**Background**

A university laboratory that studies walking needs a quasi-passive ankle exoskeleton: a pair of lower-leg units that store the wearer's own energy as the shin rolls forward and return it at push-off. Electric power may only switch the help on and off. The laboratory has a bench and hand tools, and changes wiring and settings between sessions.

**Goals**

- Give at least 12 N m at each ankle by 11 degrees toes up, when the help is switched on at 6 degrees toes down.
- When switched off, leave the ankle free from 25 degrees toes up to 25 degrees toes down.
- Switch within 0.1 s. After a loss of power, leave the ankle free from the next step on.
- Record ankle angle and heel contact on each leg, and angle by a second, independent sensor on the right.
- Let wearing parts be replaced with hand tools.

**Constraints**

- Two pairs a year.
- Wearers of about 76 kg in their own size 43 shoes, 70 mm wide inside at the heel and 100 mm before the ball. The ankle axis is 125 mm above the floor; calves measure 370 to 430 mm round.
- At most 1.4 kg a leg without the shoe.
- Top edge no higher than 430 mm above the floor. Hard parts on the inner side no more than 80 mm from the foot's middle, so that the legs can pass.
- Each leg runs from one USB port of a laptop carried in a backpack: 5 V and 0.5 A, so 5 W for the pair.
- If the wearer bends to 25 degrees toes up with the help still on, nothing may break or stay bent.
- Indoor treadmill sessions of an hour, with sweat.
- The maker is a small prototype firm with general machine tools, and suppliers for castings, mouldings, printed parts, sheet metal, springs, textiles, electronics and heat treatment.

# The design

**What may do the work**

At push-off the ankle turns at about 200 degrees a second, 3.5 rad/s. A motor giving 12 N m there delivers 42 W, and the port gives 2.5 W a leg. So a spring does the work and electricity only decides when it is coupled.

A torsion spring beside each ankle is the compact idea. Two a leg, at 7 N m over 17 degrees and strong enough for a locked squat, take about two turns of 5 mm wire at 40 mm diameter, or 15 mm of width. The inner side has 18 mm between the strut and the limit, which leaves 3 mm for the clutch that each spring would need. I put one extension spring behind the calf instead, between a lever on the foot and a cuff on the shin. It can't be tied permanently to the cuff, since it would then fight every squat. It hangs on a rope, and the rope's pulley is either free or locked.

**Lever, spring and the pull that everything must bear**

The spring's eye bolt sits 100 mm behind the ankle axis and 19 mm above it. The rope leaves the pulley 76 mm behind and 217 mm above. Upright, they are 199 mm apart, and in walking the pull acts about 101 mm from the axis. A 70 mm lever would be neater, but the same help then needs twice the spring rate, and every force grows by 1.4.

From 6 degrees toes down to 11 toes up the distance grows by 30 mm. A ratchet may waste one tooth, 2.9 mm. At 5 N/mm the remaining 27 mm gives 135 N, or 13.6 N m.

The bad case is a squat with the clutch locked. Locked at 8 degrees toes down and bent to 25 toes up, the rope stretches the spring by 58 mm: 290 N. At 30 degrees it is 330 N. I take 350 N as the proof pull for spring, rope, clutch and frame. That only holds if the clutch can't lock much earlier: from 15 degrees toes down, the pull at 30 toes up would be 390 N. So four of the ratchet's 40 teeth are left out, and the eye bolt is set so that the last tooth locks at 8 degrees.

The spring has 37 coils of 2.7 mm wire, 17 mm across and 121.5 mm long. The coils see 2.4 MPa a newton and the loops 4.5, so 840 and 1,575 MPa at proof, in wire of about 1,900. The loops are the tight spot. I have spring and knots pulled to proof before setting the rope, so that neither settles later.

The spring leans forward with the shin, by some 36 degrees at proof, and bends the eye bolt at its upper nut: 350 N × sin 36° × 11.3 mm over 7.5 mm³, plus tension, is about 330 MPa. An M5 of class 8.8 yields at 640 MPa, so it stands that, and also the 490 MPa when the eye is trimmed 6 mm higher.

**Holding 6.5 N m with a toy servo**

The rope runs at 18.5 mm radius, so the locked pulley holds 350 × 0.0185 = 6.5 N m. A friction brake at 20 mm radius with a coefficient of 0.3 needs over 1,000 N of clamping, far beyond a micro servo. A pawl needs only to be placed, and the load then draws it in. It carries about 740 N at proof, so pawl and ratchet are laser-cut 420 stainless, hardened to 50 HRC.

The radius comes from travel. From 35 degrees toes up to 15 toes down the rope moves 86 mm, 266 degrees of pulley. At 15 mm radius that would be 328 degrees, and the arm between its two stop pins takes another 29. The pins' centres would then be only 1 mm apart, and the pins are 3 mm thick. A light return spring winds in the free rope.

The servo turns the pawl through a soft spring, not directly. A loaded pawl can't be pulled out, and a rigid link would stall the servo. With the soft spring, the servo finishes its 22 degrees and the pawl follows when the load goes. At 500 degrees a second that is 44 ms.

Both shafts run in 695 bearings, one in the aluminium base plate and one in the housing. The pawl's rear bearing takes 740 × 14.9 / 22 = 500 N at proof, somewhat over its static rating of about 430 N. In walking it sees 200 N and hardly turns, and at the 290 N of a locked bend to 25 degrees 415 N, but a proof pull or a deeper locked squat may dent its races. That stays open: the seat needs a bearing rated above 500 N, or a plain bronze bush, at 500 / (5 × 4) = 25 N/mm². The plate is bent 5 degrees under its bolt, into the rope's line.

**Steel round a foot, inside a shoe**

Cuff and struts are one blank of 1.9 mm 304 stainless, rolled to a U. Links with holes at 10 mm pitch set the height. Foot frames are 2.66 mm and lever arms 3.42 mm, laser cut and bent. For four of each hand a year that needs no tooling, and sweat does no harm. The arms pass outside the ankle, turn inward behind it and meet at an aluminium block. I estimate first yield in an arm's neck at about 400 N in a deep squat, which a proof pull must confirm.

In the shoe lies a 3 mm ABS shell, cut flat and formed hot, with the screw heads beside the heel sunk flush. It ends behind the ball, where the shoe doesn't bend. The hinge is a flanged bronze bush on a steel sleeve.

Housing, pulley, servo parts and sensor brackets are sintered PA12. Their shapes are awkward and their number tiny. Bearing seats, the pulley's bore and the sensor stub are machined afterwards.

**Half an ampere, and wires across a hinge**

The servo draws 0.7 A for an instant. A 470 mF capacitor supplies it and is refilled through a limiter that passes 0.4 A at most. The controller, sensors and lamp fit in the rest. When the supply sags, the controller uses the stored charge to park the servo in its released position.

The controller sits in a solderless breadboard on the outer strut, so the laboratory can rewire it. A potentiometer on the outer hinge reads the angle, and a magnetic encoder stands over it on the right leg. A membrane switch lies under the shell's heel. Its lead crosses the hinge in a spare loop and runs down outside the shell. The servo's lead goes round the cuff under tape.

**Putting it together**

The foot comes first: shell with its heel switch, frames, then the lever with its block and eye bolt. Clutch and links go onto the cuff, and the two pivots join shank to foot. The angle sensors go onto the outer hinge. Then the main spring is laid sideways, pressed onto the eye and swung upright, and the rope is tied. Electronics and strap follow. A new rope is threaded from the pulley's rim and its knot drawn into a seat, without opening the clutch.

**Check against the brief**

The model below lacks a cord through the main spring, separate fixings for the encoder, a stronger rear bearing for the pawl and a coating on the main spring. All four hold up its release, and so does the spring's coil count, which waits for a measurement.

- *12 N m:* to be tested. It is 13.6 N m in a rigid frame, but frame, cuff and calf may give enough to take up to a third off. That could leave 9.1 N m, so the coil count must follow the give measured on the softest calf, for 4.5 N/mm in all: 27 × 4.5 × 0.101 = 12.3 N m.
- *Free ankle:* met, 30 degrees each way for the 25 asked. Beyond 15 toes down the rope goes slack and the spring leans aside.
- *Switching in 0.1 s:* to be tested. The servo's move takes 44 ms and an unloaded pawl follows it; a loaded one waits until the load goes, so under load the target is missed. I ask the laboratory whether a loaded pawl may wait.
- *Loss of power:* to be tested.
- *Sensors:* met for angle and heel contact on each leg; missed for the independent second sensor. On the right leg both angle sensors share their mounts, so a loose mount would mislead both. The encoder needs screws of its own into the foot frame, and its magnet an arm of its own from the strut. How that arm passes the potentiometer's holder and the wires has to be worked out.
- *Hand tools:* met for rope and springs, and for the rest by the way the spares are supplied. The pawl is bonded to its shaft, and the hinge bushes are pressed in and need at least a vice. So spares come as pawl and pulley, each on its shaft with both bearings, and as link with bush. The two bearings in the base plate are set with a low-strength thread locker of at most 5 N/mm², since cap and housing already keep the shafts in place. Over π × 13 × 3 = 120 mm² that is 600 N at most, which a hammer blow on the shaft's rear end breaks once the pawl's pin, the housing and the cap are off. The blow can dent the bearings, so what is knocked out is replaced; a new pulley needs a new pawl too, since the pawl lies over its flange and comes out first.
- *Shoe:* the shell fits at 70 and 100 mm. Missed at the heel, where the frames' tails make it up to 75 mm and the leather must give. The tails hold the shell there, so I ask the laboratory: may the shoes be stretched by 5 mm?
- *Calves:* to be tested; I expect 360 to 440 mm.
- *Mass:* met by estimate. I budgeted 1,090 g a leg; the sections that the proof pull asks for bring it to about 1,240 g, of 1,400 allowed.
- *Height:* met, 125 + 265 = 390 mm of 430.
- *Inner side:* met, 72 mm of 80 to the ends of the link screws. The strap's soft tail can stand out further.
- *Supply:* met. On the right leg the limiter takes 400 mA at most, the encoder 25, the lamp 10, potentiometer and heel switch 1. Of 500 mA that leaves 64 for the controller, which takes about 20.
- *Bent with the help on:* 290 N against 350 N proof, to be tested. There is no overload release, and a locked squat to 35 degrees could reach 370 N in a rigid frame. At 4.5 N/mm in all it is 74 × 4.5 = 333 N. A firmer calf gives less, so the rate must be measured there too: over 350 / 74 = 4.7 N/mm, that wearer needs a softer spring. A catch for the spring's ends, if a loop breaks, is missed. It takes a slack cord through the spring, at least 74 mm longer than the spring for that squat to 35 degrees. The coils then open by 74 / 37 = 2 mm, so it has to be worked out how the slack is stowed without being nipped, and how the cord is tied beside the hooks.
- *An hour's session:* to be tested. The loops see up to 675 MPa at each step. Sweat is a miss at the main spring: its wire is bare carbon steel, and rust pits would start cracks in the loops, so it must be ordered in zinc-coated wire.

design.py (build123d, millimetres) builds the pieces and their assembly, and ends with product, the parts list, where each made piece names the folder of its shop programs. Its other words: bodies: what moves as one, the first standing still; joins: how the copies of a body hold; joints: a tree, each at 0 in the pose drawn; stops: copies that meet at the end of a range; couples: gears, screws, belts and cables; springs: their two ends; cables: drawn only; order: each copy with the way it comes from, and how far; show: about six seconds of the product at work; yearly: how many are made in a year; spec: the ratings, loads, sizes and flows of such a product; drives: what moves each axis. Part 1 of 3:

FILE: design.py
"""Quasi-passive ankle exoskeleton, one unit a leg.

A spring behind the calf is stretched in stance against a rope pulley that a pawl locks; a micro servo
switches the pawl. A leg's frame has its origin amid the ankle axis, x to the heel, y to the right, z up.
"""
from functools import cache
from math import acos, asin, atan2, cos, degrees, floor, hypot, pi, radians, sin, tan

from build123d import *


# ---------------------------------------------------------------- stance
LEGS = ("left", "right")
OUTWARD = {"left": -1, "right": 1}
STAND = {"left": (0, 0, 0), "right": (144, 192, -34)}  # x, y and turn of each foot
LEAN = {"left": 2, "right": 0}  # of the shank, toward the heel
ANKLE_HEIGHT = 125
TOES_UP, TOES_DOWN = 30, 30

# ---------------------------------------------------------------- stock
SHEET, PLATE = 1.9, 3.04  # stainless gauges
FRAME_T, LEVER_T = 2.66, 3.42
BEND_R = 4.5
M2_HOLE, M3_HOLE, M4_HOLE, M5_HOLE = 2.4, 3.4, 4.4, 5.3

# ---------------------------------------------------------------- cuff and links
CUFF_HALF, CUFF_TOP, CUFF_FLAT = 62, 265, 4
CUFF_R, CUFF_REAR = CUFF_HALF - SHEET / 2, CUFF_FLAT + CUFF_HALF  # rolled to a U; the radius is amid the sheet
STRUT_END, ARCH_TOP = 18, 228
STRUT_FRONT = [(-8.5, STRUT_END, 6), (-15, 65, 300), (-19, 125, 400), (-21, CUFF_TOP, 14)]
STRUT_REAR = [(8.5, STRUT_END, 6), (13, 65, 300), (16, 120, 400), (19, 186, 80), (60, ARCH_TOP, 60)]  # distances run round the cuff
CUFF_PATH = [(STRUT_FRONT[-1][0], CUFF_R), *[(CUFF_FLAT + CUFF_R, side * CUFF_R, CUFF_R) for side in (1, -1)], (STRUT_FRONT[-1][0], -CUFF_R)]
CUFF_HOLES = [215, 225, 235, 245]
SLOT_X, SLOT_Z, SLOT_W, SLOT_H, SLOT_R = -13, 227, 4, 30, 0.8
MOUNT_Z, SPARE_HOLE_TURN = 252, 76
LINK_W = 15
LINK_HOLES = [26 + 10 * k for k in range(7)]
STRUT_HOLES = LINK_HOLES + [LINK_HOLES[-1] + 10]
LINK_FACE = CUFF_HALF + PLATE

# ---------------------------------------------------------------- ankle hinge
BUSH_D, BUSH_BORE, BUSH_FLANGE_D, BUSH_FLANGE = 9, 7, 13, 2.4
BUSH_GRIP, END_PLAY, LEAD_IN = 0.04, 0.1, 0.3
SLEEVE_D, SLEEVE_BORE = BUSH_BORE - 0.08, 5.1  # the bush closes by 0.03 when it is pressed in
SLEEVE_L = BUSH_FLANGE + PLATE + 2 * END_PLAY
FRAME_FACE = CUFF_HALF - BUSH_FLANGE - END_PLAY
PIVOT_HEAD = FRAME_FACE + SLEEVE_L + 1

# ---------------------------------------------------------------- foot frame, shell and heel lever
FLARE_TOP, FLARE_END, FLARE_HALF, FRAME_END = -30, -52, 37, -90
SHELL, SHELL_BOTTOM, SHELL_R = 3, -97, 3
# Outside, the shell is 70 wide at the heel and 100 before the ball, as a size 43 shoe is inside; its walls lean in toward the sole, as the heel does
WALL_X, WALL_Z, WALL_HALF, WALL_SPLAY, WALL_LEAN = 30, -70, 35, 7, 5
FRAME_BACK = FRAME_FACE - FRAME_T
FLARE = [(FRAME_BACK, 20), (FRAME_BACK, FLARE_TOP), (FLARE_HALF, FLARE_END)]  # the face between frame and shell
TAIL_EDGE = [(45, FRAME_END), (32, -63)]  # the frame's rear edge beside the heel
FRAME_OUTLINE = [(-14, 13, 11), (-18, -27), (-19, -50, 2), (12, -65, 20), (26, FRAME_END, 3), (*TAIL_EDGE[0], 3),
                 (*TAIL_EDGE[1], 30), (29, -56), (27, -27), (28, -15, 10), (42, -7, 3), (42, 15, 2)]
SHELL_HEEL, SHELL_TOE, WING_TOP = 55, -106, -8  # wings and sole end together behind the ball, where the shoe doesn't bend
WING_OUTLINE = [(SHELL_TOE, -89, 2), (-28, -52, 4), (-22, -25), (-20, WING_TOP, 4), (38, WING_TOP, 4), (35, -25), (35, -63, 20), (SHELL_HEEL, -84, 6)]
SOLE_TABS = [[(SHELL_HEEL, 23), (72, 17, 12), (72, 0)], [(SHELL_TOE, 42), (-114, 20, 60), (-114, 0)]]  # the sole's rounded ends
BRACKET_SCREWS = [-15, -23]
WALL_SCREW, HEEL_SCREW, SINK_D = (19, -57), (33, -82), 6.8
SWITCH_X, SWITCH_D, SWITCH_T, FILM_W, FILM_T = 46, 24, 0.8, 6, 0.3  # the heel switch lies under the shell, bedded in the insole
TERMINAL_TOP, TERMINAL_L, TERMINAL_T = -84, 5, 2  # its terminal stands outside the wall, sheltered by the thicker frame
LEVER, LEVER_LIFT, LEVER_H = 100, 4, 22
ANCHOR_D, ANCHOR_PITCH, BLOCK_W, BLOCK_L = 5, 0.8, 8.5, 16  # the spring leans forward with the shin, so the eye bolt is sized for bending at its trim nut
TONGUE_R, LEVER_ROOT, LEVER_KNEE, LEVER_NECK, LEVER_END = 7, 17, 44, 86, 113
LEVER_PATH = [(-TONGUE_R, FRAME_BACK - LEVER_T / 2), (LEVER_KNEE, FRAME_BACK - LEVER_T / 2, BEND_R + LEVER_T / 2),
              (LEVER_NECK, (BLOCK_W + LEVER_T) / 2, BEND_R + LEVER_T / 2), (LEVER_END, (BLOCK_W + LEVER_T) / 2)]
ROOT_SCREWS = [(u, 3) for u in (22, 29.5, 37)]
TIP_SCREWS = [(LEVER + u, w) for u in (-7.5, 7) for w in (-5, 5)]
ROOT_HOLES = [(0, -LEVER_LIFT, SLEEVE_BORE), *[(*at, M3_HOLE) for at in ROOT_SCREWS]]
TIP_HOLES = [(*at, M3_HOLE) for at in (*TIP_SCREWS, (LEVER, -7))]
SPARE_HOLES = [(14, 2), (27, 2)]  # along the slanted part, from the knee
EYE_RISE, EYE_R, EYE_WIRE, EYE_SHANK, EYE_PLAIN = 15, 4, 3, 40, 7
EYE_TRIM = 4  # between its two nuts the eye bolt is set down by so much, and over 10 in all, which trims the rope's length
TRIM_NUT_W, TRIM_NUT_H = 8, 2.7  # square nut DIN 562 M5, which the arms keep from turning
BLOCK_X, BLOCK_TOP, BLOCK_BEVEL = 96.4, 9, 2  # bevelled for the lowered eye
SEAT_X, SEAT_Z = LEVER - TRIM_NUT_W / 2 - 0.1, EYE_RISE - EYE_TRIM - EYE_PLAIN - TRIM_NUT_H - 0.3  # the square nut's seat

# ---------------------------------------------------------------- main spring and rope
SPRING_D, SPRING_WIRE, SPRING_COILS, SPRING_FREE = 17, 2.7, 37, 121.5  # wire EN 10270-1 DH
SPRING_L = SPRING_FREE + 0.4  # the return spring draws it out with 2 N
LOOP_R, LOOP_H = (SPRING_D - SPRING_WIRE) / 2, (SPRING_FREE - (SPRING_COILS + 1) * SPRING_WIRE) / 2
HOOK_GAP = EYE_WIRE - 0.3  # the lower loop's mouth, set within 0.2: it springs over the eye bolt's closed eye and stays captive
ROPE_D, KNOT_RISE, HOOK_RISE = 2, 11, EYE_R - (EYE_WIRE + SPRING_WIRE) / 2
HOOK_TAPE_ROWS = [(-14, 9, 9), (-9, 9.1, 8.9), (-3, 8.1, 5.6), (2.5, 4, 4.4)]
ANCHOR_TAPE_ROWS = [(-3, 6.3, 5.6), (0, 6.8, 5.7), (4.4, 8.8, 6.2)]
# The rope pulls with 140 N in walking. Locked on the last tooth, in a frame that didn't give, it would pull with 245 N at 20 degrees toes-up and 330 N at 30.
# The loops see 4.5 MPa a newton and the coils 2.4. Spring and knotted rope are pulled to the proof load before the eye bolt is set, so that neither settles in use.
PROOF_PULL = 350  # newtons that the locked clutch must hold; the frame is tried with it too

# ---------------------------------------------------------------- clutch: X right, Y up, Z away from the calf, from the mounting bolt
TILT, TILT_Y = 5, -7.5  # the base plate is bent out under its bolt, into the line of the rope and off the calf
ROPE_R, ROPE_Z, FLANGE_R, GROOVE_MOUTH = 18.5, 8, 21.5, 4.2
PULLEY_AT, PAWL_AT, POST_AT, TOP_SCREW_AT = (ROPE_R, -36), (-7, -48.5), (-11.5, -62), (-6, -13)
TIE_R, TIE_TURN, TIE_SEAT, TIE_BEND, TIE_W, STOPPER_D = 11, -147, 4, 6, 2.6, 4.8  # the chord through the pulley in which the rope ends
PULLEY_Z, FLANGE_Z, PAWL_Z, RATCHET_Z, HUB_Z = 4, 12.5, 12.9, 14.4, 20.8
ARM_R, ARM_W, ARM_Z, ARM_TURN = 25, 7, ROPE_Z + GROOVE_MOUTH / 2, -38
# The free pulley follows the ankle from a squat of 35 degrees toes-up to 15 toes-down; beyond that it rests on its pin, and the unloaded spring leans aside.
WIND_UP, PAY_OUT = 71, 201  # its travel each way, 88 mm of rope in all
STOP_R, STOP_PIN_D, RIM_GAP = FLANGE_R + 2, 3, 0.5  # the stop pins stand so near the rim that they also keep the rope in its groove
TEETH, TOOTH_TIP, TOOTH_ROOT, TOOTH_TURN = 40, 12, 10.8, 165
PAID_OUT = {"left": 0, "right": 360 / TEETH}
BLANK_TEETH = range(5, 9)  # left out down to the root, so that the clutch never locks beyond 8 degrees toes-down, and always on a whole face
LOBES, LOBE_R, LOBE_H = 20, 8.4, 0.4
BLANK_LOBES = (0, 1, 3)  # left out, so that the ratchet goes onto its hub in one way only
PAWL_T, PAWL_HUB, PAWL_LIFT, PAWL_SLACK = 4.76, 5.6, 10, 3.3
SHAFT_D, SHAFT_COLLAR, SHAFT_FLAT, JOURNAL, PAWL_STUB = 6, 7, 2.6, 5, 4.5
KEY_SOCKET, KEY_DEPTH, KEY_DRILLED = 2.55, 2.5, 3.5  # for the 2.5 mm hexagon key by which the pulley's shaft is held against its nut
BEARING_D, BEARING_W, INNER_RING_D = 13, 4, 7.6  # bearing 695
PLATE_SEAT, HOUSING_SEAT = BEARING_D + 0.03, BEARING_D - 0.03  # sliding in the plate and set with low-strength thread locker, a push fit in the nylon
HOUSING_Z, HOUSING_FACE, REAR_BEARING_Z = 20, 26.5, 21
FRONT_BEARING_Z = PLATE - BEARING_W
PULLEY_SHAFT_END, PAWL_SHAFT_END = 37, 34.4
GUARD_R, GUARD_T, LEDGE_Z = 13.8, 1.2, 18.1
CAP_T, CAP_SINK = 5, 1.8
SPACER_D, SPACER_L, SPACER_SINK = 6, 23, 1  # steel spacers run through the housing's legs into seats in the base plate
SPACER_Z, SPACER_TOP = PLATE - SPACER_SINK, PLATE - SPACER_SINK + SPACER_L
SPACER_SEAT, SPACER_BORE = SPACER_D + 0.1, SPACER_D - 0.03
PEG_HOLE = 5.9  # in the cuff, for the top screw's head, which keeps the clutch from swinging on its bolt
PLATE_HOLES = [(-6, 13), (-9.2, -4), (-9.2, 4)]  # round the pawl's bearing
STOP_SCREW_L, STOP_BOSS = 25, (5, 12)
RETURN_AT, RETURN_Z, RETURN_D, RETURN_WIRE, RETURN_COILS, RETURN_EYE = (-5, -70), 16.25, 7, 0.45, 26, 5
ARM_TOP = RETURN_Z + 0.4
DAMPER_R, DAMPER_Z, DAMPER_D, DAMPER_WIRE, DAMPER_PITCH, DAMPER_COILS = 17, 32.5, 5, 0.3, 2, 21
PIN_D, PIN_L = 1.5, 20  # the pawl shaft's lever: it passes between two coils of the damping spring and ends in its hollow
SERVO_W, SERVO_L, SERVO_NOSE, SERVO_TAB, SERVO_PLAY = 12, 22.5, 5.9, 4.7, 0.15  # micro servo SG90
SERVO_TOP, SERVO_CASE, SERVO_SEAT, SERVO_BACK, SPLINE_L = 41.8, 45.8, 50.1, 68.5, 3.2
TAB_T, TAB_HOLE = 2.5, 19.3
CASE_SCREWS, CASE_HEAD, CASE_SINK = [(-4.2 * k, SERVO_L / 2 - SERVO_NOSE + 9.4 * k) for k in (1, -1)], 2.2, 0.8
TAB_SCREW_AT = (PAWL_AT[0], PAWL_AT[1] + TAB_HOLE)
BRACKET_SCREW_AT, BRACKET_SCREW_L = [(PAWL_AT[0] + x, PAWL_AT[1] + 20) for x in (-10.4, 10.4)], 30
HORN_Z, HORN_HUB, HORN_L, HORN_T, HORN_TURN = SERVO_TOP - SPLINE_L - 1, 3.45, 13.5, 1.4, 85  # the servo's own single horn
FORK_Z, FORK_T, LUG_X, LUG_Y, LUG_W, LUG_Z = 36.4, 5, 10, -9, 7, 28.8
SERVO_IN, SERVO_OUT = -6, PAWL_LIFT + 6  # 6 degrees past each of the pawl's stops, so that the damping spring presses it there

# ---------------------------------------------------------------- ankle sensors: X along the foot, Y up, Z outward
HOLDER_W, HOLDER_TOP, HOLDER_PAD, HOLDER_UNDER, HOLDER_FACE = 21, 43, 70, 72, 79
DRIVER_W, DRIVER_END, DRIVER_FACE, STUB_D, STUB_FLAT = 14, -28, 71.5, 4, 1.5  # the stub suits the D-hole of an SV01 potentiometer
BOARD_W, BOARD_ENDS, BOARD_T, BOARD_Z = 16, (-7.5, 12.5), 1.6, 74.7
STUB_END = BOARD_Z + 0.8
POT_W, POT_L, POT_T, ROTOR_D = 11, 12, 2.1, 6
BOARD_PLAY, PAD_W, PAD_L, PAD_T, PAD_X = 0.6, 3, 8, 1, 5.5  # the board floats on two foam pads, so that the stub alone centres the potentiometer
WIRES_Y, WIRE_PITCH, WIRE_HOLE, WIRE_D, WIRE_BEND, SLEEVING_D = 9.5, 3.6, 0.6, 1.1, 4, 2
ENCODER_D, ENCODER_L, ENCODER_Z, ENCODER_PLATE = 22, 16, 84, (83, 86)
MAGNET_D, MAGNET_T, AIR_GAP = 6, 2.5, 1

# ---------------------------------------------------------------- controller
PITCH = 2.54
BREAD_L, BREAD_T, BREAD_CORE, BREAD_RAIL, BREAD_ROWS, BREAD_TOP = 82.5, 9, 17.8, 9.5, 30, 202
BREAD_X = {"left": 8, "right": -9}
HOLE_D, HOLE_DEPTH, CLIP_W, CLIP_TOP = 1, 4, 1.8, -1.5
RAIL_ROWS = [row for row in range(BREAD_ROWS - 1) if row % 6 != 5]
CLIPS = [(-1, row) for row in (4, 5, 7, 9, 12, 14, 18, 20, 21)] + [(1, 4)]  # side and row of the clips in use
PIN_W = HOLE_D + 0.04
PLUS, MINUS = -8.5, -9.5  # columns of the supply rail, in pitches
NANO_W, NANO_L, NANO_T, NANO_PINS, NANO_AT, HEADER_H = 17.8, 43.2, 1.6, 15, (0.5, 8), 2.5
USB_W, USB_L, USB_H = 7.7, 9, 4  # USB Mini-B
JUMPER_H = 7
STORE_W, STORE_L, STORE_T, STORE_Z = 14, 21, 3.2, 105  # the servo's flat reservoir capacitor, under the loom's tape
LIMITER_W, LIMITER_L = 12, 14  # the current limiter that feeds it lies on top
TAPE = 0.3

# ---------------------------------------------------------------- strap
STRAP_W, STRAP_T, STRAP_TAIL, BUCKLE_BAR, BUCKLE_HALF = 25, 0.9, 30, 4, 10
STRAP_LOOP, STRAP_Y, STRAP_R, SHIN_X = (SHEET + STRAP_T) / 2, CUFF_HALF + STRAP_T / 2, 16, -70.5
STRAP_SLOT = (SLOT_X - SLOT_W / 2 + STRAP_LOOP, STRAP_Y)
OUTER_SLANT, INNER_SLANT = [(-40, STRAP_Y), (SHIN_X, 10)], [(-38, STRAP_Y), (SHIN_X, 24)]
BUCKLE_AT = 43  # along the outer slant: it lies on the muscle, and only webbing crosses the shin bone
PILE, HOOKS_X, HOOKS_END = 0.5, -26, 36  # loop tape runs on from the hooks to the tail's end, so the strap closes on calves of 360 to 440

# ---------------------------------------------------------------- the wearer's shoe, size 43: height, toe, heel, half widths at heel, waist and ball
SOLE_H, WELT_H, LEATHER, PANEL, TOE_IN = 22, 4, 2, 1, 18
SHOE_ROWS = [(SOLE_H, -216, 80, 39, 45.5, 53.5), (34, -217, 80, 39.5, 46, 53.5), (46, -214, 79, 40, 47, 53), (56, -206, 77, 41, 48, 51),
             (64, -188, 75, 42, 48.5, 47), (71, -150, 73, 42, 48, 44), (80, -112, 70, 40, 44, 39), (91, -86, 68, 37, 39, 34),
             (102, -68, 68, 35, 35, 29), (114, -52, 69, 33, 32, 24)]
COLLAR = [(-44, 116), (-36, 84, 20), (-20, 66, 30), (32, 62, 40), (56, 92, 25), (95, 96)]
MUDGUARD = [(-225, 20), (-129, 20), (-133, 41, 6), (-189, 58, 40), (-225, 58)]
QUARTERS = [(-46, 20), (95, 20), (95, 120), (-66, 120), (-90, 80, 20), (-93, 52, 4)]
FACING = [(-78, 49), (-70, 74, 20), (-27, 98), (-27, 119), (-64, 119), (-88, 80, 20), (-91, 55, 2)]
BACKSTAY = [(62, 19), (96, 19), (96, 119), (59, 119)]
HEEL_BAND = [(-42, 18), (97, 18), (97, 47), (-72, 45, 2)]
PANELS = [(MUDGUARD, QUARTERS), (FACING, BACKSTAY), (HEEL_BAND,)]  # layer on layer
THROAT, EYELETS, EYELET_Y = 24, (-50, -61, -72, -83), 22


# ================================================================ drawing aids
def polar(r, turn, about=(0, 0)):
    return (about[0] + r * cos(radians(turn)), about[1] + r * sin(radians(turn)))


def turned(point, turn, about=(0, 0)):
    return polar(hypot(*point), degrees(atan2(point[1], point[0])) + turn, about)


def chained(stations, closed=True):
    """A wire through stations: single points or three-point arcs, joined by straights."""
    edges = []
    for here, there in zip(stations, stations[1:] + [stations[0] if closed else None]):
        if len(here) == 3:
            edges.append(Edge.make_three_point_arc(*here))
        if there and (there[0] - here[-1]).length > 1e-5:
            edges.append(Edge.make_line(here[-1], there[0]))
    return Wire(edges)


def rounded(corners, closed=True):
    """A wire through corners (x, y) or (x, y, radius)."""
    points, stations = [Vector(*c[:2]) for c in corners], []
    for k, (p, corner) in enumerate(zip(points, corners)):
        if len(corner) == 2:
            stations.append([p])
            continue
        u, v, r = (points[k - 1] - p).normalized(), (points[(k + 1) % len(points)] - p).normalized(), corner[2]
        half = radians(u.get_angle(v)) / 2
        stations.append([p + u * r / tan(half), p + (u + v).normalized() * (r / sin(half) - r), p + v * r / tan(half)])
    return chained(stations, closed)


def outline(corners):
    return Face(rounded(corners))


def belt(circles):
    """The face inside a belt laid anticlockwise round circles (x, y, radius); a negative radius is a hollow."""
    runs = [degrees(atan2(b[1] - a[1], b[0] - a[0]) + asin((a[2] - b[2]) / hypot(b[0] - a[0], b[1] - a[1])))
            for a, b in zip(circles, circles[1:] + circles[:1])]
    stations = []
    for k, (x, y, r) in enumerate(circles):
        wrap = (runs[k] - runs[k - 1]) % 360 - (360 if r < 0 else 0)
        stations.append([Vector(*polar(r, runs[k - 1] - 90 + wrap * f, (x, y))) for f in (0, 0.5, 1)])
    return Face(chained(stations))


def beside(path, gap):
    """The open path that runs at a gap to the left of another."""
    ways = [(Vector(*b[:2]) - Vector(*a[:2])).normalized() for a, b in zip(path, path[1:])]
    out = []
    for corner, u, v in zip(path, ways[:1] + ways, ways + ways[-1:]):
        p = Vector(*corner[:2]) + Vector(-(u + v).Y, (u + v).X) * gap / (1 + u.dot(v))
        out.append((p.X, p.Y, *[r - (gap if u.cross(v).Z > 0 else -gap) for r in corner[2:]]))
    return out


def strip(path, thickness):
    """The section of a sheet that is bent along a path."""
    return outline(beside(path, -thickness / 2) + beside(path, thickness / 2)[::-1])


def flatted(d, flat):
    """A round with a flat on its +Y side."""
    x = (d * d / 4 - flat * flat) ** 0.5
    return Face(chained([[Vector(-x, flat), Vector(0, -d / 2), Vector(x, flat)]]))


def lobed(count, r, height, blank=()):
    """A ring of lobes that stand out and in by their height; the blank ones don't stand out."""
    step = 360 / count / 4
    return Face(chained([[Vector(*polar(r + height * (-1) ** k * (j == 1), step * (2 * k + j - 1))) for j in range(3)] for k in range(2 * count) if k / 2 not in blank]))


def level(z):
    return Plane.XY.offset(z)


def wire_along(points, d):
    """Round wire laid through points."""
    path = Edge.make_spline(points)
    return Solid.sweep(Face(Wire.make_circle(d / 2, Plane(path @ 0, z_dir=path % 0))), Wire([path]), is_frenet=True)


UP = (Align.CENTER, Align.CENTER, Align.MIN)
DOWN = (Align.CENTER, Align.CENTER, Align.MAX)
FLIP = Rot(180, 0, 0)


# ================================================================ shank
def round_cuff(s):
    """The angle on the U, at a distance s round the cuff from the strut's middle."""
    return degrees((s - CUFF_FLAT) / CUFF_R)


def arch_cutter():
    """All that lies behind the right strut and under the arch, cut square to the sheet."""
    past = CUFF_FLAT + CUFF_R * radians(100)
    rim = rounded([(CUFF_FLAT + 0.5, STRUT_END - 4), (STRUT_REAR[0][0] - 0.4, STRUT_END - 4), (STRUT_REAR[0][0], STRUT_END), *STRUT_REAR[1:], (past, ARCH_TOP), (past, STRUT_END - 6)])
    ends = []
    for reach in (CUFF_R / 2, CUFF_R + 5):
        def spot(p):
            across = reach * tan(radians(round_cuff(p.X) - 45))
            return Vector(CUFF_FLAT + (reach + across) / 2 ** 0.5, (reach - across) / 2 ** 0.5, p.Y)
        ends.append(Wire([Edge.make_spline([spot(e @ (k / 8)) for k in range(9)], parameters=list(range(9))) for e in rim.edges()]))
    return Solid.make_loft(ends, ruled=True)


def make_cuff():
    with BuildPart() as cuff:
        with BuildSketch(level(STRUT_END)):
            add(strip(CUFF_PATH, SHEET))
        extrude(amount=CUFF_TOP - STRUT_END)
        with BuildSketch(Plane.XZ):  # front edge, strap slot and the two rows of holes
            add(outline([*STRUT_FRONT, (80, CUFF_TOP), (80, STRUT_END)]))
            with Locations((SLOT_X, SLOT_Z)):
                RectangleRounded(SLOT_W, SLOT_H, SLOT_R, mode=Mode.SUBTRACT)
            with Locations(*[(0, z) for z in STRUT_HOLES + CUFF_HOLES]):
                Circle(M4_HOLE / 2, mode=Mode.SUBTRACT)
        extrude(amount=-CUFF_HALF - 1, mode=Mode.INTERSECT)
        add(arch_cutter(), mode=Mode.SUBTRACT)
        fillet(cuff.edges().group_by(Axis.Z)[0].sort_by(Axis.X)[-1], STRUT_REAR[0][2])
        with Locations(on_cuff(1, SPARE_HOLE_TURN, MOUNT_Z)):
            Cylinder(M4_HOLE / 2, 8, mode=Mode.SUBTRACT)
        mirror(about=Plane.XZ)
        with Locations(Plane.YZ.offset(CUFF_REAR) * Pos(0, MOUNT_Z)):
            Cylinder(M5_HOLE / 2, 8, mode=Mode.SUBTRACT)
        with Locations(on_cuff(1, *peg_hole())):
            Cylinder(PEG_HOLE / 2, 8, mode=Mode.SUBTRACT)
    return cuff.part


def peg_hole():
    """The angle on the U and the height at which the top screw's head stands in the cuff."""
    at = spot(CLUTCH, *TOP_SCREW_AT, -SHEET)
    return degrees(atan2(at.X - CUFF_FLAT, at.Y)), at.Z


def on_cuff(side, turn, z, lift=0):
    """A place on the cuff's outside, with its Z outward."""
    out = Vector(sin(radians(turn)), side * cos(radians(turn)))
    return Plane(Vector(CUFF_FLAT, 0, z) + out * (CUFF_HALF + lift), z_dir=out).location


def link_sketch(pivot_d=BUSH_D):
    with BuildSketch() as sketch:
        with Locations((0, LINK_HOLES[-1] / 2)):
            SlotCenterToCenter(LINK_HOLES[-1], LINK_W, rotation=90)
        Circle(pivot_d / 2, mode=Mode.SUBTRACT)
        with Locations(*[(0, y) for y in LINK_HOLES]):
            Circle(M4_HOLE / 2, mode=Mode.SUBTRACT)
    return sketch.sketch


def make_link():
    with BuildPart() as link:
        extrude(link_sketch(), PLATE)
    return link.part


def make_pivot_bush():
    with BuildPart() as bush:
        Cylinder(BUSH_FLANGE_D / 2, BUSH_FLANGE, align=DOWN)
        Cylinder((BUSH_D + BUSH_GRIP) / 2, PLATE, align=UP)
        chamfer(bush.edges().sort_by(Axis.Z)[-1], LEAD_IN)
        Hole(BUSH_BORE / 2)
    return bush.part


def make_pivot_sleeve():
    with BuildPart() as sleeve:
        Cylinder(SLEEVE_D / 2, SLEEVE_L, align=UP)
        chamfer(sleeve.edges().sort_by(Axis.Z)[-1], LEAD_IN)
        Hole(SLEEVE_BORE / 2)
    return sleeve.part


def on_slant(slant, along, out=0):
    """A point on one of the strap's slanted runs, or outside it."""
    start, end = (Vector(*p) for p in slant)
    way = (end - start).normalized()
    return tuple(start + way * along + Vector(way.Y, -way.X) * out)[:2]


def sewn_end(slant):
    """From the sewn end round the slot's bar to the first bend, on the right side."""
    (slot, y), loop, lap = STRAP_SLOT, STRAP_LOOP, STRAP_T + 0.05
    bend = (*slant[0], STRAP_R)
    return [on_slant(slant, 25, -lap), beside([STRAP_SLOT, bend, slant[1]], lap)[1], (-29, y - lap, 3), (-24, y - 2 * loop, 3), (slot, y - 2 * loop, loop), (slot, y, loop), bend]


def buckle_strap_path():
    """On the outer side: round the buckle's bar, and sewn down again."""
    loop, lap, edge = STRAP_LOOP, STRAP_T + 0.05, BUCKLE_AT - BUCKLE_HALF
    turn = edge + BUCKLE_BAR + loop
    return sewn_end(OUTER_SLANT) + [(*on_slant(OUTER_SLANT, along, out), *r) for along, out, *r in (
        (turn, 0, loop), (turn, 2 * loop, loop), (edge - 2, 2 * loop, 3), (edge - 7, lap, 3), (12, lap))]


def pull_strap_path():
    """From the inner side across the shin, round the buckle's other bar, and back on itself to the tail."""
    loop, (start, end) = STRAP_LOOP + PILE, OUTER_SLANT
    across = [on_slant(OUTER_SLANT, along, -PILE) for along in ((Vector(*end) - Vector(*start)).length, BUCKLE_AT + BUCKLE_HALF - BUCKLE_BAR - loop)]
    bend, turn = [(x, -y) for x, y in across]
    run = [STRAP_SLOT, *[(*p, STRAP_R) for p in (*INNER_SLANT, bend)], turn]
    back = beside(run, -2 * loop)
    return sewn_end(INNER_SLANT) + [*run[2:4], (*turn, loop), (*back[4], loop), back[3], back[2], (*back[1][:2], 8), polar(STRAP_TAIL, 125, back[1])]


def tape_along(path, thickness):
    with BuildPart() as tape:
        with BuildSketch():
            add(strip(path, thickness))
        extrude(amount=STRAP_W / 2, both=True)
    return tape.part


def make_buckle_strap():
    return tape_along(buckle_strap_path(), STRAP_T)


def make_pull_strap():
    return tape_along(pull_strap_path(), STRAP_T)


def make_strap_fastener():
    """Hook tape on the pull strap, next to the cuff."""
    thickness = SHEET + PILE
    return tape_along(beside([(HOOKS_X, STRAP_Y), (*INNER_SLANT[0], STRAP_R), on_slant(INNER_SLANT, HOOKS_END)], -(STRAP_T + thickness) / 2), thickness)


def make_strap_loop_tape():
    return tape_along(beside([on_slant(INNER_SLANT, HOOKS_END + 1), *pull_strap_path()[len(sewn_end(INNER_SLANT)):]], -(STRAP_T + PILE) / 2), PILE)


def buckle_sketch():
    with BuildSketch() as sketch:
        RectangleRounded(2 * BUCKLE_HALF, STRAP_W + 1 + 2 * BUCKLE_BAR, 4)
        with GridLocations(2 * (BUCKLE_HALF - BUCKLE_BAR) - SLOT_W, 1, 2, 1):
            RectangleRounded(SLOT_W, STRAP_W + 1, 0.4, mode=Mode.SUBTRACT)
    return sketch.sketch


def make_buckle():
    with BuildPart() as buckle:
        extrude(buckle_sketch(), SHEET)
    return buckle.part


# ================================================================ foot
WING_HOLES = [(0, z, M3_HOLE) for z in BRACKET_SCREWS]
FRAME_HOLES = [(0, 0, M5_HOLE), *WING_HOLES, *[(u, w + LEVER_LIFT, M3_HOLE) for u, w in ROOT_SCREWS]]
WALL_HOLES = [(*WALL_SCREW, M3_HOLE), (*HEEL_SCREW, 3)]  # the heel screw's is tapped M3


def on_wall(side, x, z, out=0):
    """A place on the splayed and leaning face between shell and frame, with its Z outward."""
    splay, lean = tan(radians(WALL_SPLAY)), tan(radians(WALL_LEAN))
    normal = Vector(splay, side, -lean).normalized()
    return Plane(Vector(x, side * (WALL_HALF + (WALL_X - x) * splay + (z - WALL_Z) * lean), z) + normal * out, x_dir=(normal.Y, -normal.X), z_dir=normal).location


def on_tail(side, along):
    """A place on the shell's wall, so far up the frame's rear edge: X away from the frame, Z outward."""
    low, high = (on_wall(side, *at).position for at in TAIL_EDGE)
    way, normal = (high - low).normalized(), Plane(on_wall(side, 0, 0)).z_dir
    return Plane(low + way * along, x_dir=normal.cross(way) * side, z_dir=normal).location


def foot_form(out, knee, hollow, sole=0):
    """The right half of the room inside a face that lies so far outside the one between shell and frame. knee, hollow, sole: its radii, from above."""
    top, bend, low = (Vector(*p) for p in beside(FLARE, out))
    low += (low - bend) / 2
    front, length = SHELL_TOE - 2, SHELL_HEEL - SHELL_TOE + 4
    with BuildPart() as form:
        with Locations((front, 0, SHELL_BOTTOM - out)):
            Box(length, CUFF_HALF, FLARE_TOP - SHELL_BOTTOM + out, align=Align.MIN)
        split(bisect_by=Plane(on_wall(1, WALL_X, WALL_Z, out)), keep=Keep.BOTTOM)
        with BuildSketch(Plane.YZ.offset(front)):
            add(outline([(0, top.Y), (top.X, top.Y), (bend.X, bend.Y, knee), (low.X, low.Y), (0, low.Y)]))
        extrude(amount=length)
        splayed = lambda: form.edges().filter_by(lambda edge: 0.9 < abs((edge % 0.5).X) < 0.999).sort_by(Axis.Z)
        fillet(splayed()[-1], hollow)
        if sole:
            fillet(splayed()[0], sole)
    return form.part


def foot_frame(side):
    with BuildPart() as frame:
        add(foot_form(FRAME_T, BEND_R + FRAME_T, BEND_R))
        add(foot_form(0, BEND_R, BEND_R + FRAME_T), mode=Mode.SUBTRACT)
        with BuildSketch(Plane.XZ):
            add(outline(FRAME_OUTLINE))
            for x, z, d in FRAME_HOLES:
                with Locations((x, z)):
                    Circle(d / 2, mode=Mode.SUBTRACT)
        extrude(amount=-CUFF_HALF, mode=Mode.INTERSECT)
        for x, z, d in WALL_HOLES:
            with Locations(on_wall(1, x, z, FRAME_T)):
                Hole(d / 2)
        if side < 0:
            mirror(about=Plane.XZ, mode=Mode.REPLACE)
    return frame.part


def make_left_foot_frame():
    return foot_frame(-1)


def make_right_foot_frame():
    return foot_frame(1)


def make_foot_shell():
    with BuildPart() as shell:
        add(foot_form(0, SHELL_R + SHELL, SHELL_R, SHELL_R + SHELL))
        add(foot_form(-SHELL, SHELL_R, SHELL_R + SHELL, SHELL_R), mode=Mode.SUBTRACT)
        with BuildSketch(Plane.XZ):
            add(outline([(SHELL_TOE, SHELL_BOTTOM - 1), *WING_OUTLINE, (SHELL_HEEL, SHELL_BOTTOM - 1)]))
            for x, z, d in WING_HOLES:
                with Locations((x, z)):
                    Circle(d / 2, mode=Mode.SUBTRACT)
        extrude(amount=-CUFF_HALF, mode=Mode.INTERSECT)
        with Locations(*[on_wall(1, x, z, -SHELL) * FLIP for x, z, _ in WALL_HOLES]):  # the heads lie flush beside the heel
            CounterSinkHole(M3_HOLE / 2, SINK_D / 2, SHELL + 1, counter_sink_angle=90)
        with BuildSketch(level(SHELL_BOTTOM)):  # the sole's rounded ends
            for tab in SOLE_TABS:
                add(outline([(tab[0][0], 0), *tab]))
        extrude(amount=SHELL)
        mirror(about=Plane.XZ)
    return shell.part


def on_lever(side, along, up=0):
    """A place on the outside of an arm's slanted part: X toward the tip, Z outward."""
    knee, neck = (Vector(p[0], side * p[1]) for p in LEVER_PATH[1:3])
    way = (neck - knee).normalized()
    out = Vector(-way.Y, way.X) * side
    return Plane(knee + way * along + out * LEVER_T / 2 + Vector(0, 0, up), x_dir=way, z_dir=out).location


def lever_outline(end):
    """Behind the foot frame a tongue runs on to the pivot bolt, so that the three screws carry no moment"""
    half = LEVER_H / 2
    return outline([(-TONGUE_R, -half, TONGUE_R), (end, -half, half), (end, half, half), (LEVER_ROOT, half, 10), (-TONGUE_R, 1.5, TONGUE_R)])


def lever_arm(side):
    with BuildPart() as arm:
        with BuildSketch():
            add(strip([(u, side * y, *r) for u, y, *r in LEVER_PATH], LEVER_T))
        extrude(amount=LEVER_H, both=True)
        with BuildSketch(Plane.XZ):
            add(lever_outline(LEVER_END))
            for u, w, d in ROOT_HOLES + TIP_HOLES:
                with Locations((u, w)):
                    Circle(d / 2, mode=Mode.SUBTRACT)
        extrude(amount=CUFF_HALF, both=True, mode=Mode.INTERSECT)
        with Locations(*[on_lever(side, *hole) for hole in SPARE_HOLES]):
            Cylinder(M3_HOLE / 2, 2 * LEVER_T + 1, mode=Mode.SUBTRACT)
    return arm.part


def make_left_lever_arm():
    return lever_arm(-1)


def make_right_lever_arm():
    return lever_arm(1)


def make_anchor_block():
    """Keeps the arms apart at their tips; the eye bolt's two nuts clamp it."""
    with BuildPart() as block:
        with BuildSketch(level(-LEVER_H / 2)):
            with Locations((BLOCK_X, 0)):
                Rectangle(BLOCK_L, BLOCK_W)
        extrude(amount=LEVER_H / 2 + BLOCK_TOP)
        with Locations((SEAT_X + BLOCK_L / 2, 0, SEAT_Z)):
            Box(BLOCK_L, BLOCK_W, BLOCK_TOP - SEAT_Z, align=UP, mode=Mode.SUBTRACT)
        chamfer(block.edges().group_by(Axis.Z)[-1].sort_by(Axis.X)[-1], BLOCK_BEVEL)
        with Locations((LEVER, 0, SEAT_Z)):
            Hole(ANCHOR_D / 2 + 0.1)
        with Locations(*[(u, 0, w) for u, w in TIP_SCREWS[:2]]):
            Cylinder(M3_HOLE / 2, BLOCK_W, rotation=(90, 0, 0), mode=Mode.SUBTRACT)
    return block.part


def make_trim_nut():
    with BuildPart() as part:
        Box(TRIM_NUT_W, TRIM_NUT_W, TRIM_NUT_H, align=UP)
        Hole(ANCHOR_D / 2)
    return part.part


def make_eye_bolt():
    with BuildPart() as bolt:
        Torus(EYE_R, EYE_WIRE / 2, rotation=(90, 0, 0))
        with Locations((0, 0, -EYE_R + 0.3)):
            Cylinder(ANCHOR_D / 2, EYE_SHANK - EYE_R + 0.3, align=DOWN)
    return bolt.part


def under_heel(side):
    """Amid the heel switch, on the shell's underside, with Y square to the foot of that side's wall."""
    return Pos(SWITCH_X, 0, SHELL_BOTTOM) * Rot(0, 0, 90 - side * (90 + WALL_SPLAY))


def make_heel_switch():
    """The pad's film tail runs round the sole's edge and up the outside of the wall"""
    foot = (spot(under_heel(1).inverse() * on_wall(1, SWITCH_X, SHELL_BOTTOM), 0, 0, 0).Y, 0)
    up_wall = lambda z: polar(z - SHELL_BOTTOM, 90 - WALL_LEAN, foot)
    with BuildPart() as switch:
        Cylinder(SWITCH_D / 2, SWITCH_T, align=DOWN)
        with BuildSketch(Plane.YZ):
            add(strip(beside([(0, 0), (*foot, SHELL_R + SHELL), up_wall(TERMINAL_TOP)], -FILM_T / 2), FILM_T))
            add(strip(beside([up_wall(TERMINAL_TOP - TERMINAL_L), up_wall(TERMINAL_TOP)], -TERMINAL_T / 2), TERMINAL_T))
        extrude(amount=FILM_W / 2, both=True)
    return switch.part


# ================================================================ main spring
def make_main_spring():
    r, body = LOOP_R, SPRING_L - 2 * LOOP_H
    with BuildPart() as spring:
        with BuildSketch(level(SPRING_L / 2)):
            Circle(SPRING_D / 2)
            Circle(SPRING_D / 2 - SPRING_WIRE, mode=Mode.SUBTRACT)
        extrude(amount=body / 2, both=True)
        for end, way in ((0, 1), (SPRING_L, -1)):  # loops; the upper one is closed down onto its end coil
            root = end + way * (SPRING_L - body + SPRING_WIRE) / 2
            with BuildLine(Plane.XZ):
                leg = Line((r, root), (r, end + way * r))
                loop = ThreePointArc(leg @ 1, (0, end), (-r, end + way * r))
                Line(loop @ 1, (-r, root))
            with BuildSketch(level(root)):
                with Locations((r, 0)):
                    Circle(SPRING_WIRE / 2 - 0.02)
            sweep()
        with Locations((-r, 0, LOOP_H)):  # the lower loop's mouth
            Cylinder(SPRING_WIRE, HOOK_GAP, align=DOWN, mode=Mode.SUBTRACT)
        Cylinder(SPRING_D, SPRING_L, align=UP, mode=Mode.INTERSECT)
    return spring.part


def make_rope_knot():
    """The rope's eye and knot, from the middle of the hook's wire."""
    r = 2.4
    with BuildPart() as knot:
        with Locations((0, 0, r - (SPRING_WIRE + ROPE_D) / 2)):
            Torus(r, ROPE_D / 2, rotation=(0, 90, 0))
        with Locations((0, 0, r)):
            Cylinder(ROPE_D / 2 + 0.3, KNOT_RISE - r, align=UP)
        for z, tilt in ((5.6, 14), (7.7, -10), (9.6, 12)):
            with Locations(Location((0, 0, z), (tilt, 0, 0))):
                Torus(1.9, 1.1)
        with Locations(Location((0, 0, 7), (65, 0, 0))):  # the sealed tail
            Cylinder(ROPE_D / 2, 7, align=UP)
    return knot.part


def wound_tape(rows):
    """A sleeve of tape through rows of height and half widths."""
    with BuildPart() as tape:
        for wall, mode in ((0, Mode.ADD), (TAPE + 0.1, Mode.SUBTRACT)):
            for z, a, b in rows:
                with BuildSketch(level(z)):
                    Ellipse(a - wall + 0.01, b - wall)
            loft(mode=mode)
    return tape.part


def make_hook_tape():
    """Wound over the spring's upper hook and the rope's eye."""
    top, a, b = HOOK_TAPE_ROWS[-1]
    with BuildPart() as tape:
        add(wound_tape(HOOK_TAPE_ROWS))
        with BuildSketch(level(top - TAPE)):
            Ellipse(a - 0.1, b - 0.1)
        extrude(amount=TAPE)
        add(make_rope_knot(), mode=Mode.SUBTRACT)
    return max(tape.part.solids(), key=lambda s: s.volume)


def make_anchor_tape():
    """Wound over the lower hook and the eye bolt, so that a slack spring stays hooked."""
    with BuildPart() as tape:
        add(wound_tape(ANCHOR_TAPE_ROWS))
        with Locations((0, 0, -HOOK_RISE)):
            Torus(EYE_R, EYE_WIRE / 2, rotation=(0, 90, 0), mode=Mode.SUBTRACT)
    return tape.part


# ================================================================ clutch
STOP_LEAD = degrees(asin((ARM_W + STOP_PIN_D) / 2 / STOP_R))
STOP_PINS = [polar(STOP_R, ARM_TURN + turn, PULLEY_AT) for turn in (-WIND_UP - STOP_LEAD, PAY_OUT + STOP_LEAD)]
SMALL_HOLES = [(PAWL_AT[0] + x, PAWL_AT[1] + y) for x, y in PLATE_HOLES]
CAP_SCREWS, SPACERS = SMALL_HOLES[:2], (TOP_SCREW_AT, POST_AT)
TAB = Pos(0, TILT_Y) * Rot(TILT, 0, 0) * Pos(0, -TILT_Y)  # the base plate's end that lies on the cuff


def base_plate_outline():
    """Between post and stop pin it is cut back, for the main spring's hook."""
    return belt([(0, 0, 6.5), (*TOP_SCREW_AT, 5), (-17.5, -24, -6), (*SMALL_HOLES[0], 4.5), (*PAWL_AT, 13), (*POST_AT, 5.5), (-0.8, -61.5, -4),
                 (*STOP_PINS[0], 4), (*PULLEY_AT, 11), (17, -14, -7)])


def make_base_plate():
    with BuildPart() as plate:
        with BuildSketch(Plane.YZ):
            add(strip(beside([(-80, 0), (TILT_Y, 0, BEND_R + PLATE), polar(20, TILT, (TILT_Y, 0))], PLATE / 2), PLATE))
        extrude(amount=40, both=True)
        extrude(base_plate_outline(), 2 * PLATE, both=True, mode=Mode.INTERSECT)
        with Locations(TAB):
            Hole(M5_HOLE / 2)
        for holes, d in ((STOP_PINS, STOP_PIN_D), (SMALL_HOLES, M2_HOLE)):
            with Locations(*holes):
                Hole(d / 2)
        with Locations(*[(*at, PLATE) for at in SPACERS]):
            CounterBoreHole(M3_HOLE / 2, SPACER_SEAT / 2, SPACER_SINK)
        with Locations(*[(*at, PLATE) for at in (PULLEY_AT, PAWL_AT)]):  # seats for bearings 695, with a lead-in
            CounterSinkHole(PLATE_SEAT / 2, PLATE_SEAT / 2 + LEAD_IN, counter_sink_angle=90)
    return plate.part


def make_bearing_cap():
    with BuildPart() as cap:
        with BuildSketch():
            add(belt([(-13, -32, 5), (-21.6, -35.6, -4), (*PAWL_AT, 15), (-22.7, -60.6, -4), (*POST_AT, 7), (*PULLEY_AT, 9.5)]))
        extrude(amount=-CAP_T)
        fillet(cap.edges().group_by(Axis.Z)[0], 1.5)
        with Locations(PULLEY_AT, PAWL_AT):  # the front bearings' outer rings stand on these shoulders
            Cylinder(BEARING_D / 2 + 0.2, -FRONT_BEARING_Z, align=DOWN, mode=Mode.SUBTRACT)
            Cylinder(5.2, 2.5, align=DOWN, mode=Mode.SUBTRACT)
        with Locations(PULLEY_AT):  # for the key that holds the shaft
            Hole(JOURNAL / 2)
        with Locations(*[Pos(*at, -CAP_T) * FLIP for at in CAP_SCREWS]):  # screw heads and nut lie below the face that the calf meets
            CounterBoreHole(M2_HOLE / 2, 2.3, CAP_SINK)
        with BuildSketch():
            with Locations(POST_AT):
                add(hex_pocket(5.8))
        extrude(amount=-CAP_T, mode=Mode.SUBTRACT)
    return cap.part


def pawl_back():
    """The pawl's tip, and the arc of its back, about its shaft."""
    step = 360 / TEETH
    root, crest = Vector(*polar(TOOTH_ROOT, TOOTH_TURN, PULLEY_AT)), Vector(*polar(TOOTH_TIP, TOOTH_TURN + step, PULLEY_AT))
    tip = root + (crest - root) * PAWL_SLACK / step - Vector(*PAWL_AT)
    shoulder = tip + Vector(*polar(2.4, TOOTH_TURN + PAWL_SLACK + 3))
    return tip, Edge.make_tangent_arc(Vector(-PAWL_HUB, 0), Vector(0, 1), shoulder)


def pawl_sketch():
    tip, back = pawl_back()
    with BuildSketch() as sketch:
        with BuildLine():
            add(back)
            Line(back @ 1, tip)
            hub = RadiusArc(polar(PAWL_HUB, -60), polar(PAWL_HUB, -8), -PAWL_HUB)
            TangentArc(hub @ 1, tip, tangent=hub % 1)
            Polyline(polar(PAWL_HUB, -60), (-1.5, -7), polar(PAWL_HUB, 210))
            RadiusArc(polar(PAWL_HUB, 210), (-PAWL_HUB, 0), PAWL_HUB)
        make_face()
        add(flatted(SHAFT_D + 0.15, SHAFT_FLAT + 0.05), mode=Mode.SUBTRACT)
    return sketch.sketch


def make_pawl():
    with BuildPart() as pawl:
        extrude(pawl_sketch(), PAWL_T)
    return pawl.part


def stop_screw_place():
    """At the tip of the screw that the lifted pawl meets, with Z along the screw toward its head."""
    back = pawl_back()[1].rotate(Axis.Z, PAWL_LIFT)
    at, way = back @ 0.42, back % 0.42
    return Plane(at + Vector(*PAWL_AT, PAWL_Z + PAWL_T / 2), x_dir=way, z_dir=(-way.Y, way.X, 0)).location


def ratchet_sketch():
    at = lambda r, k: Vector(*polar(r, TOOTH_TURN + k * 360 / TEETH))
    last, resumed = BLANK_TEETH[0] - 1, BLANK_TEETH[-1]
    with BuildSketch() as sketch:
        land = [at(TOOTH_ROOT, k) for k in (last, (last + resumed) / 2, resumed)]
        add(Face(chained([land] + [[at(r, k + 1)] for k in range(resumed, last + TEETH) for r in (TOOTH_TIP, TOOTH_ROOT)])))
        add(lobed(LOBES, LOBE_R, LOBE_H, BLANK_LOBES), mode=Mode.SUBTRACT)
    return sketch.sketch


def make_ratchet():
    with BuildPart() as ratchet:
        extrude(ratchet_sketch(), PLATE)
    return ratchet.part


TIE = Plane((*polar(TIE_R, TIE_TURN), ROPE_Z), z_dir=polar(1, TIE_TURN + 90)).location  # amid the chord, with Z toward the groove
TIE_JOIN = TIE_TURN + degrees(acos((TIE_R - TIE_BEND) / (ROPE_R - TIE_BEND)))  # where the rope's bend out of the chord runs into the groove
TIE_CENTRE = polar(ROPE_R - TIE_BEND, TIE_JOIN)


def make_pulley():
    groove, seat, arm_tip = ROPE_R - ROPE_D / 2, TOOTH_ROOT - 0.4, polar(ARM_R, ARM_TURN)
    with BuildPart() as pulley:
        with BuildSketch(Plane.XZ):
            add(outline([(0, PULLEY_Z), (FLANGE_R, PULLEY_Z, 0.5), (FLANGE_R, ROPE_Z - GROOVE_MOUTH / 2), (groove, ROPE_Z - 1.2, 0.9), (groove, ROPE_Z + 1.2, 0.9),
                         (FLANGE_R, ARM_Z), (FLANGE_R, FLANGE_Z), (seat, FLANGE_Z), (seat, RATCHET_Z), (4.4, RATCHET_Z), (4.4, HUB_Z), (0, HUB_Z)]))
        revolve(axis=Axis.Z)
        with BuildSketch(level(RATCHET_Z)):
            add(lobed(LOBES, LOBE_R + 0.02, LOBE_H, BLANK_LOBES))
        extrude(amount=PLATE)
        with BuildSketch(level(FLANGE_Z)):  # the return spring's arm, and the neck for its eye
            add(belt([(*polar(groove, ARM_TURN), ARM_W / 2), (*arm_tip, ARM_W / 2)]))
        extrude(amount=ARM_Z - FLANGE_Z)
        with Locations((*arm_tip, FLANGE_Z)):
            Cylinder(RETURN_EYE / 2, ARM_TOP - FLANGE_Z, align=UP)
        with Locations((*arm_tip, ARM_TOP)):
            Hole(1.15)
        with Locations(Pos(0, 0, PULLEY_Z) * FLIP):
            CounterSinkHole(SHAFT_D / 2, SHAFT_D / 2 + LEAD_IN, counter_sink_angle=90)
        with BuildSketch(level(ROPE_Z)):  # the rope leaves its chord over a round
            bend = [Vector(*polar(TIE_BEND - ROPE_D / 2, a, TIE_CENTRE)) for a in (TIE_TURN, (TIE_TURN + TIE_JOIN) / 2, TIE_JOIN - 8)]
            inner, outer = TIE_R - ROPE_D / 2, TIE_R - ROPE_D / 2 + TIE_W
            add(Face(chained([bend, *[[Vector(*p)] for p in (polar(ROPE_R, TIE_JOIN), *[turned(q, TIE_TURN) for q in ((outer, 15), (outer, -TIE_SEAT), (inner, -TIE_SEAT))])]])))
        extrude(amount=TIE_W / 2, both=True, mode=Mode.SUBTRACT)
        with Locations(TIE * Pos(0, 0, -TIE_SEAT)):  # a new rope is threaded from the rim, and its knot drawn into this seat
            Cylinder(STOPPER_D / 2, FLANGE_R, align=DOWN, mode=Mode.SUBTRACT)
    return pulley.part


def make_stopper_knot():
    with BuildPart() as knot:
        Cylinder(STOPPER_D / 2 - 0.02, STOPPER_D, align=DOWN)
        fillet(knot.edges().filter_by(GeomType.CIRCLE), ROPE_D / 2 - 0.2)
    return knot.part


PULLEY_SHAFT = [(JOURNAL, FRONT_BEARING_Z), (SHAFT_COLLAR, PLATE), (SHAFT_D + 0.04, PULLEY_Z), (JOURNAL, REAR_BEARING_Z), (0, PULLEY_SHAFT_END)]
PAWL_SHAFT = [(JOURNAL, FRONT_BEARING_Z), (SHAFT_COLLAR, PLATE), (SHAFT_D, PAWL_Z), (JOURNAL, REAR_BEARING_Z), (PAWL_STUB, REAR_BEARING_Z + BEARING_W), (0, PAWL_SHAFT_END)]
SHAFT_CHAMFER, SHAFT_PITCH, SHAFT_THREAD_END = 0.4, 0.8, REAR_BEARING_Z + BEARING_W - 0.8

def stepped(steps):
    """Half the section of a shaft: each diameter runs from its height to the next one's."""
    corners = [p for (d, z), (_, end) in zip(steps, steps[1:]) for p in ((d / 2, z), (d / 2, end))]
    (r0, z0), (r1, z1), c = corners[0], corners[-1], SHAFT_CHAMFER
    return [(0, z0), (r0 - c, z0), (r0, z0 + c), *corners[1:-1], (r1, z1 - c), (r1 - c, z1), (0, z1)]


def make_pulley_shaft():
    with BuildPart() as shaft:  # M5 beyond the rear bearing
        with BuildSketch(Plane.XZ):
            add(outline(stepped(PULLEY_SHAFT)))
        revolve(axis=Axis.Z)
        with BuildSketch(level(FRONT_BEARING_Z)):
            add(hex_pocket(KEY_SOCKET))
        extrude(amount=KEY_DEPTH, mode=Mode.SUBTRACT)
        with Locations((0, 0, FRONT_BEARING_Z + KEY_DRILLED)):
            Cylinder(KEY_SOCKET / 2, KEY_DRILLED - KEY_DEPTH, align=DOWN, mode=Mode.SUBTRACT)
            Cone(KEY_SOCKET / 2, 0, 0.3 * KEY_SOCKET, align=UP, mode=Mode.SUBTRACT)
    return shaft.part


def make_pawl_shaft():
    with BuildPart() as shaft:
        with BuildSketch(Plane.XZ):
            add(outline(stepped(PAWL_SHAFT)))
        revolve(axis=Axis.Z)
        with Locations((0, SHAFT_FLAT + 1, PAWL_Z)):  # the flat that clocks the pawl
            Box(SHAFT_D, 2, REAR_BEARING_Z - PAWL_Z, align=UP, mode=Mode.SUBTRACT)
        with Locations((0, 0, DAMPER_Z)):
            Cylinder(PIN_D / 2, SHAFT_D, rotation=(90, 0, 0), mode=Mode.SUBTRACT)
    return shaft.part


def make_housing():
    left_screw, stop = BRACKET_SCREW_AT[0], stop_screw_place()
    middle, way = spot(stop, 0, 0, sum(STOP_BOSS) / 2), way_of(stop, 0, 0, 1)
    with BuildPart() as housing:
        with BuildSketch(level(PLATE)):  # the top block, whose foot keeps the rope in its groove
            add(belt([(-9, -10.2, 2), (-9, -16.5, 2), (3, -20, 2), (6, -15, 2), (1, -10.2, 2)]))
            with Locations(PULLEY_AT):
                Circle(FLANGE_R + RIM_GAP, mode=Mode.SUBTRACT)
        extrude(amount=HOUSING_Z - PLATE)
        with Locations((*PULLEY_AT, ARM_Z - RIM_GAP)):  # room for the pulley's arm
            Cylinder(ARM_R + ARM_W / 2 + RIM_GAP, HOUSING_Z, align=UP, mode=Mode.SUBTRACT)
        with BuildSketch(level(PLATE)):  # the lower post and its rib
            with Locations(POST_AT):
                Circle(4.6)
                SlotCenterPoint(polar(3, 115), polar(5.5, 115), 2)
        extrude(amount=HOUSING_Z - PLATE)
        with BuildSketch(level(HOUSING_Z)):
            add(belt([(0.5, -13, 5.2), (*TOP_SCREW_AT, 5.2), (-15.5, -19.5, -4), (*left_screw, 4.2), (*PAWL_AT, 15.5), (*POST_AT, 5.5), (*RETURN_AT, 3.5), (*PULLEY_AT, GUARD_R)]))
        extrude(amount=HOUSING_FACE - HOUSING_Z)
        fillet(housing.edges().group_by(Axis.Z)[-1], 1)
        with BuildSketch(level(PAWL_Z)):  # guard round the ratchet, on which the return spring rides
            with Locations(PULLEY_AT):
                Circle(GUARD_R)
                Circle(GUARD_R - GUARD_T, mode=Mode.SUBTRACT)
                Polygon((0, 0), polar(30, 125), (-30, 0), polar(30, 245), align=None, mode=Mode.SUBTRACT)
        extrude(amount=HOUSING_Z - PAWL_Z)
        with BuildSketch(level(LEDGE_Z)):  # keeps ratchet and pawl on their seats
            add(belt([(*PAWL_AT, 9), (*PULLEY_AT, GUARD_R)]))
        extrude(amount=HOUSING_Z - LEDGE_Z)
        with Locations((*RETURN_AT, RETURN_Z - 0.5)):  # the return spring's peg
            Cylinder(RETURN_EYE / 2, HOUSING_Z - RETURN_Z + 0.5, align=UP)
            Cylinder(RETURN_EYE / 2 + 0.8, 1.2, align=DOWN)
        with BuildSketch(level(HOUSING_Z)):  # boss for the pawl's stop screw
            with Locations(Pos(middle.X, middle.Y) * Rot(0, 0, degrees(atan2(way.Y, way.X)))):
                RectangleRounded(STOP_BOSS[1] - STOP_BOSS[0], 7, 1)
            with Locations(left_screw):
                SlotCenterPoint((0, -3), (0, 0), 7)
        extrude(amount=-8.5)
        with Locations(stop):
            Cylinder(1.45, STOP_SCREW_L, align=UP, mode=Mode.SUBTRACT)
        with Locations(stop * Pos(0, 0, STOP_BOSS[1] - 4)):
            Cylinder(1.75, STOP_SCREW_L, align=UP, mode=Mode.SUBTRACT)
        with Locations((*PULLEY_AT, LEDGE_Z), (*PAWL_AT, LEDGE_Z)):  # seats for bearings 695
            Cylinder(HOUSING_SEAT / 2, REAR_BEARING_Z + BEARING_W - LEDGE_Z, align=UP, mode=Mode.SUBTRACT)
            Cone(HOUSING_SEAT / 2 + 0.5, HOUSING_SEAT / 2, 0.5, align=UP, mode=Mode.SUBTRACT)
            Hole(5.5)
        with Locations(*[(*at, HOUSING_FACE) for at in SPACERS]):  # a washer lies on each spacer's end and on the nylon round it
            CounterBoreHole(SPACER_BORE / 2, 3.7, HOUSING_FACE - SPACER_TOP)
        with Locations(*[(*at, HOUSING_FACE) for at in BRACKET_SCREW_AT]):  # for M3 inserts
            Hole(2, 7.5)
    return housing.part


def make_servo_bracket():
    """Its cheeks clock the servo, which hangs by the screw in its upper tab."""
    (x0, y), (x1, _) = BRACKET_SCREW_AT
    end, half = PAWL_AT[1] - SERVO_NOSE + SERVO_L + SERVO_PLAY, SERVO_W / 2 + SERVO_PLAY
    x, foot, ear = PAWL_AT[0], PAWL_AT[1] + 7.5, 4.2
    with BuildPart() as bracket:
        with BuildSketch(level(HOUSING_FACE)):
            add(outline([(x0 - ear, y + ear, 4), (x0 - ear, y - 4, 2), (x0 - 0.5, y - 6, 2), (x0 - 0.5, foot, 1), (x - half, foot), (x - half, end),
                         (x + half, end), (x + half, foot), (x1 + 0.5, foot, 1), (x1 + 0.5, y - 6, 2), (x1 + ear, y - 4, 2), (x1 + ear, y + ear, 4)]))
        extrude(amount=SERVO_SEAT - HOUSING_FACE)
        with Locations(*[(*at, SERVO_SEAT) for at in BRACKET_SCREW_AT]):
            CounterSinkHole(M3_HOLE / 2, CROSS_HEADS[3] / 2, counter_sink_angle=90)
        with Locations((*TAB_SCREW_AT, SERVO_SEAT)):
            Hole(0.85, 9)
    return bracket.part


def spline():
    return lobed(20, 2.3, 0.1)  # the servo's 4.8 mm output, 20 splines
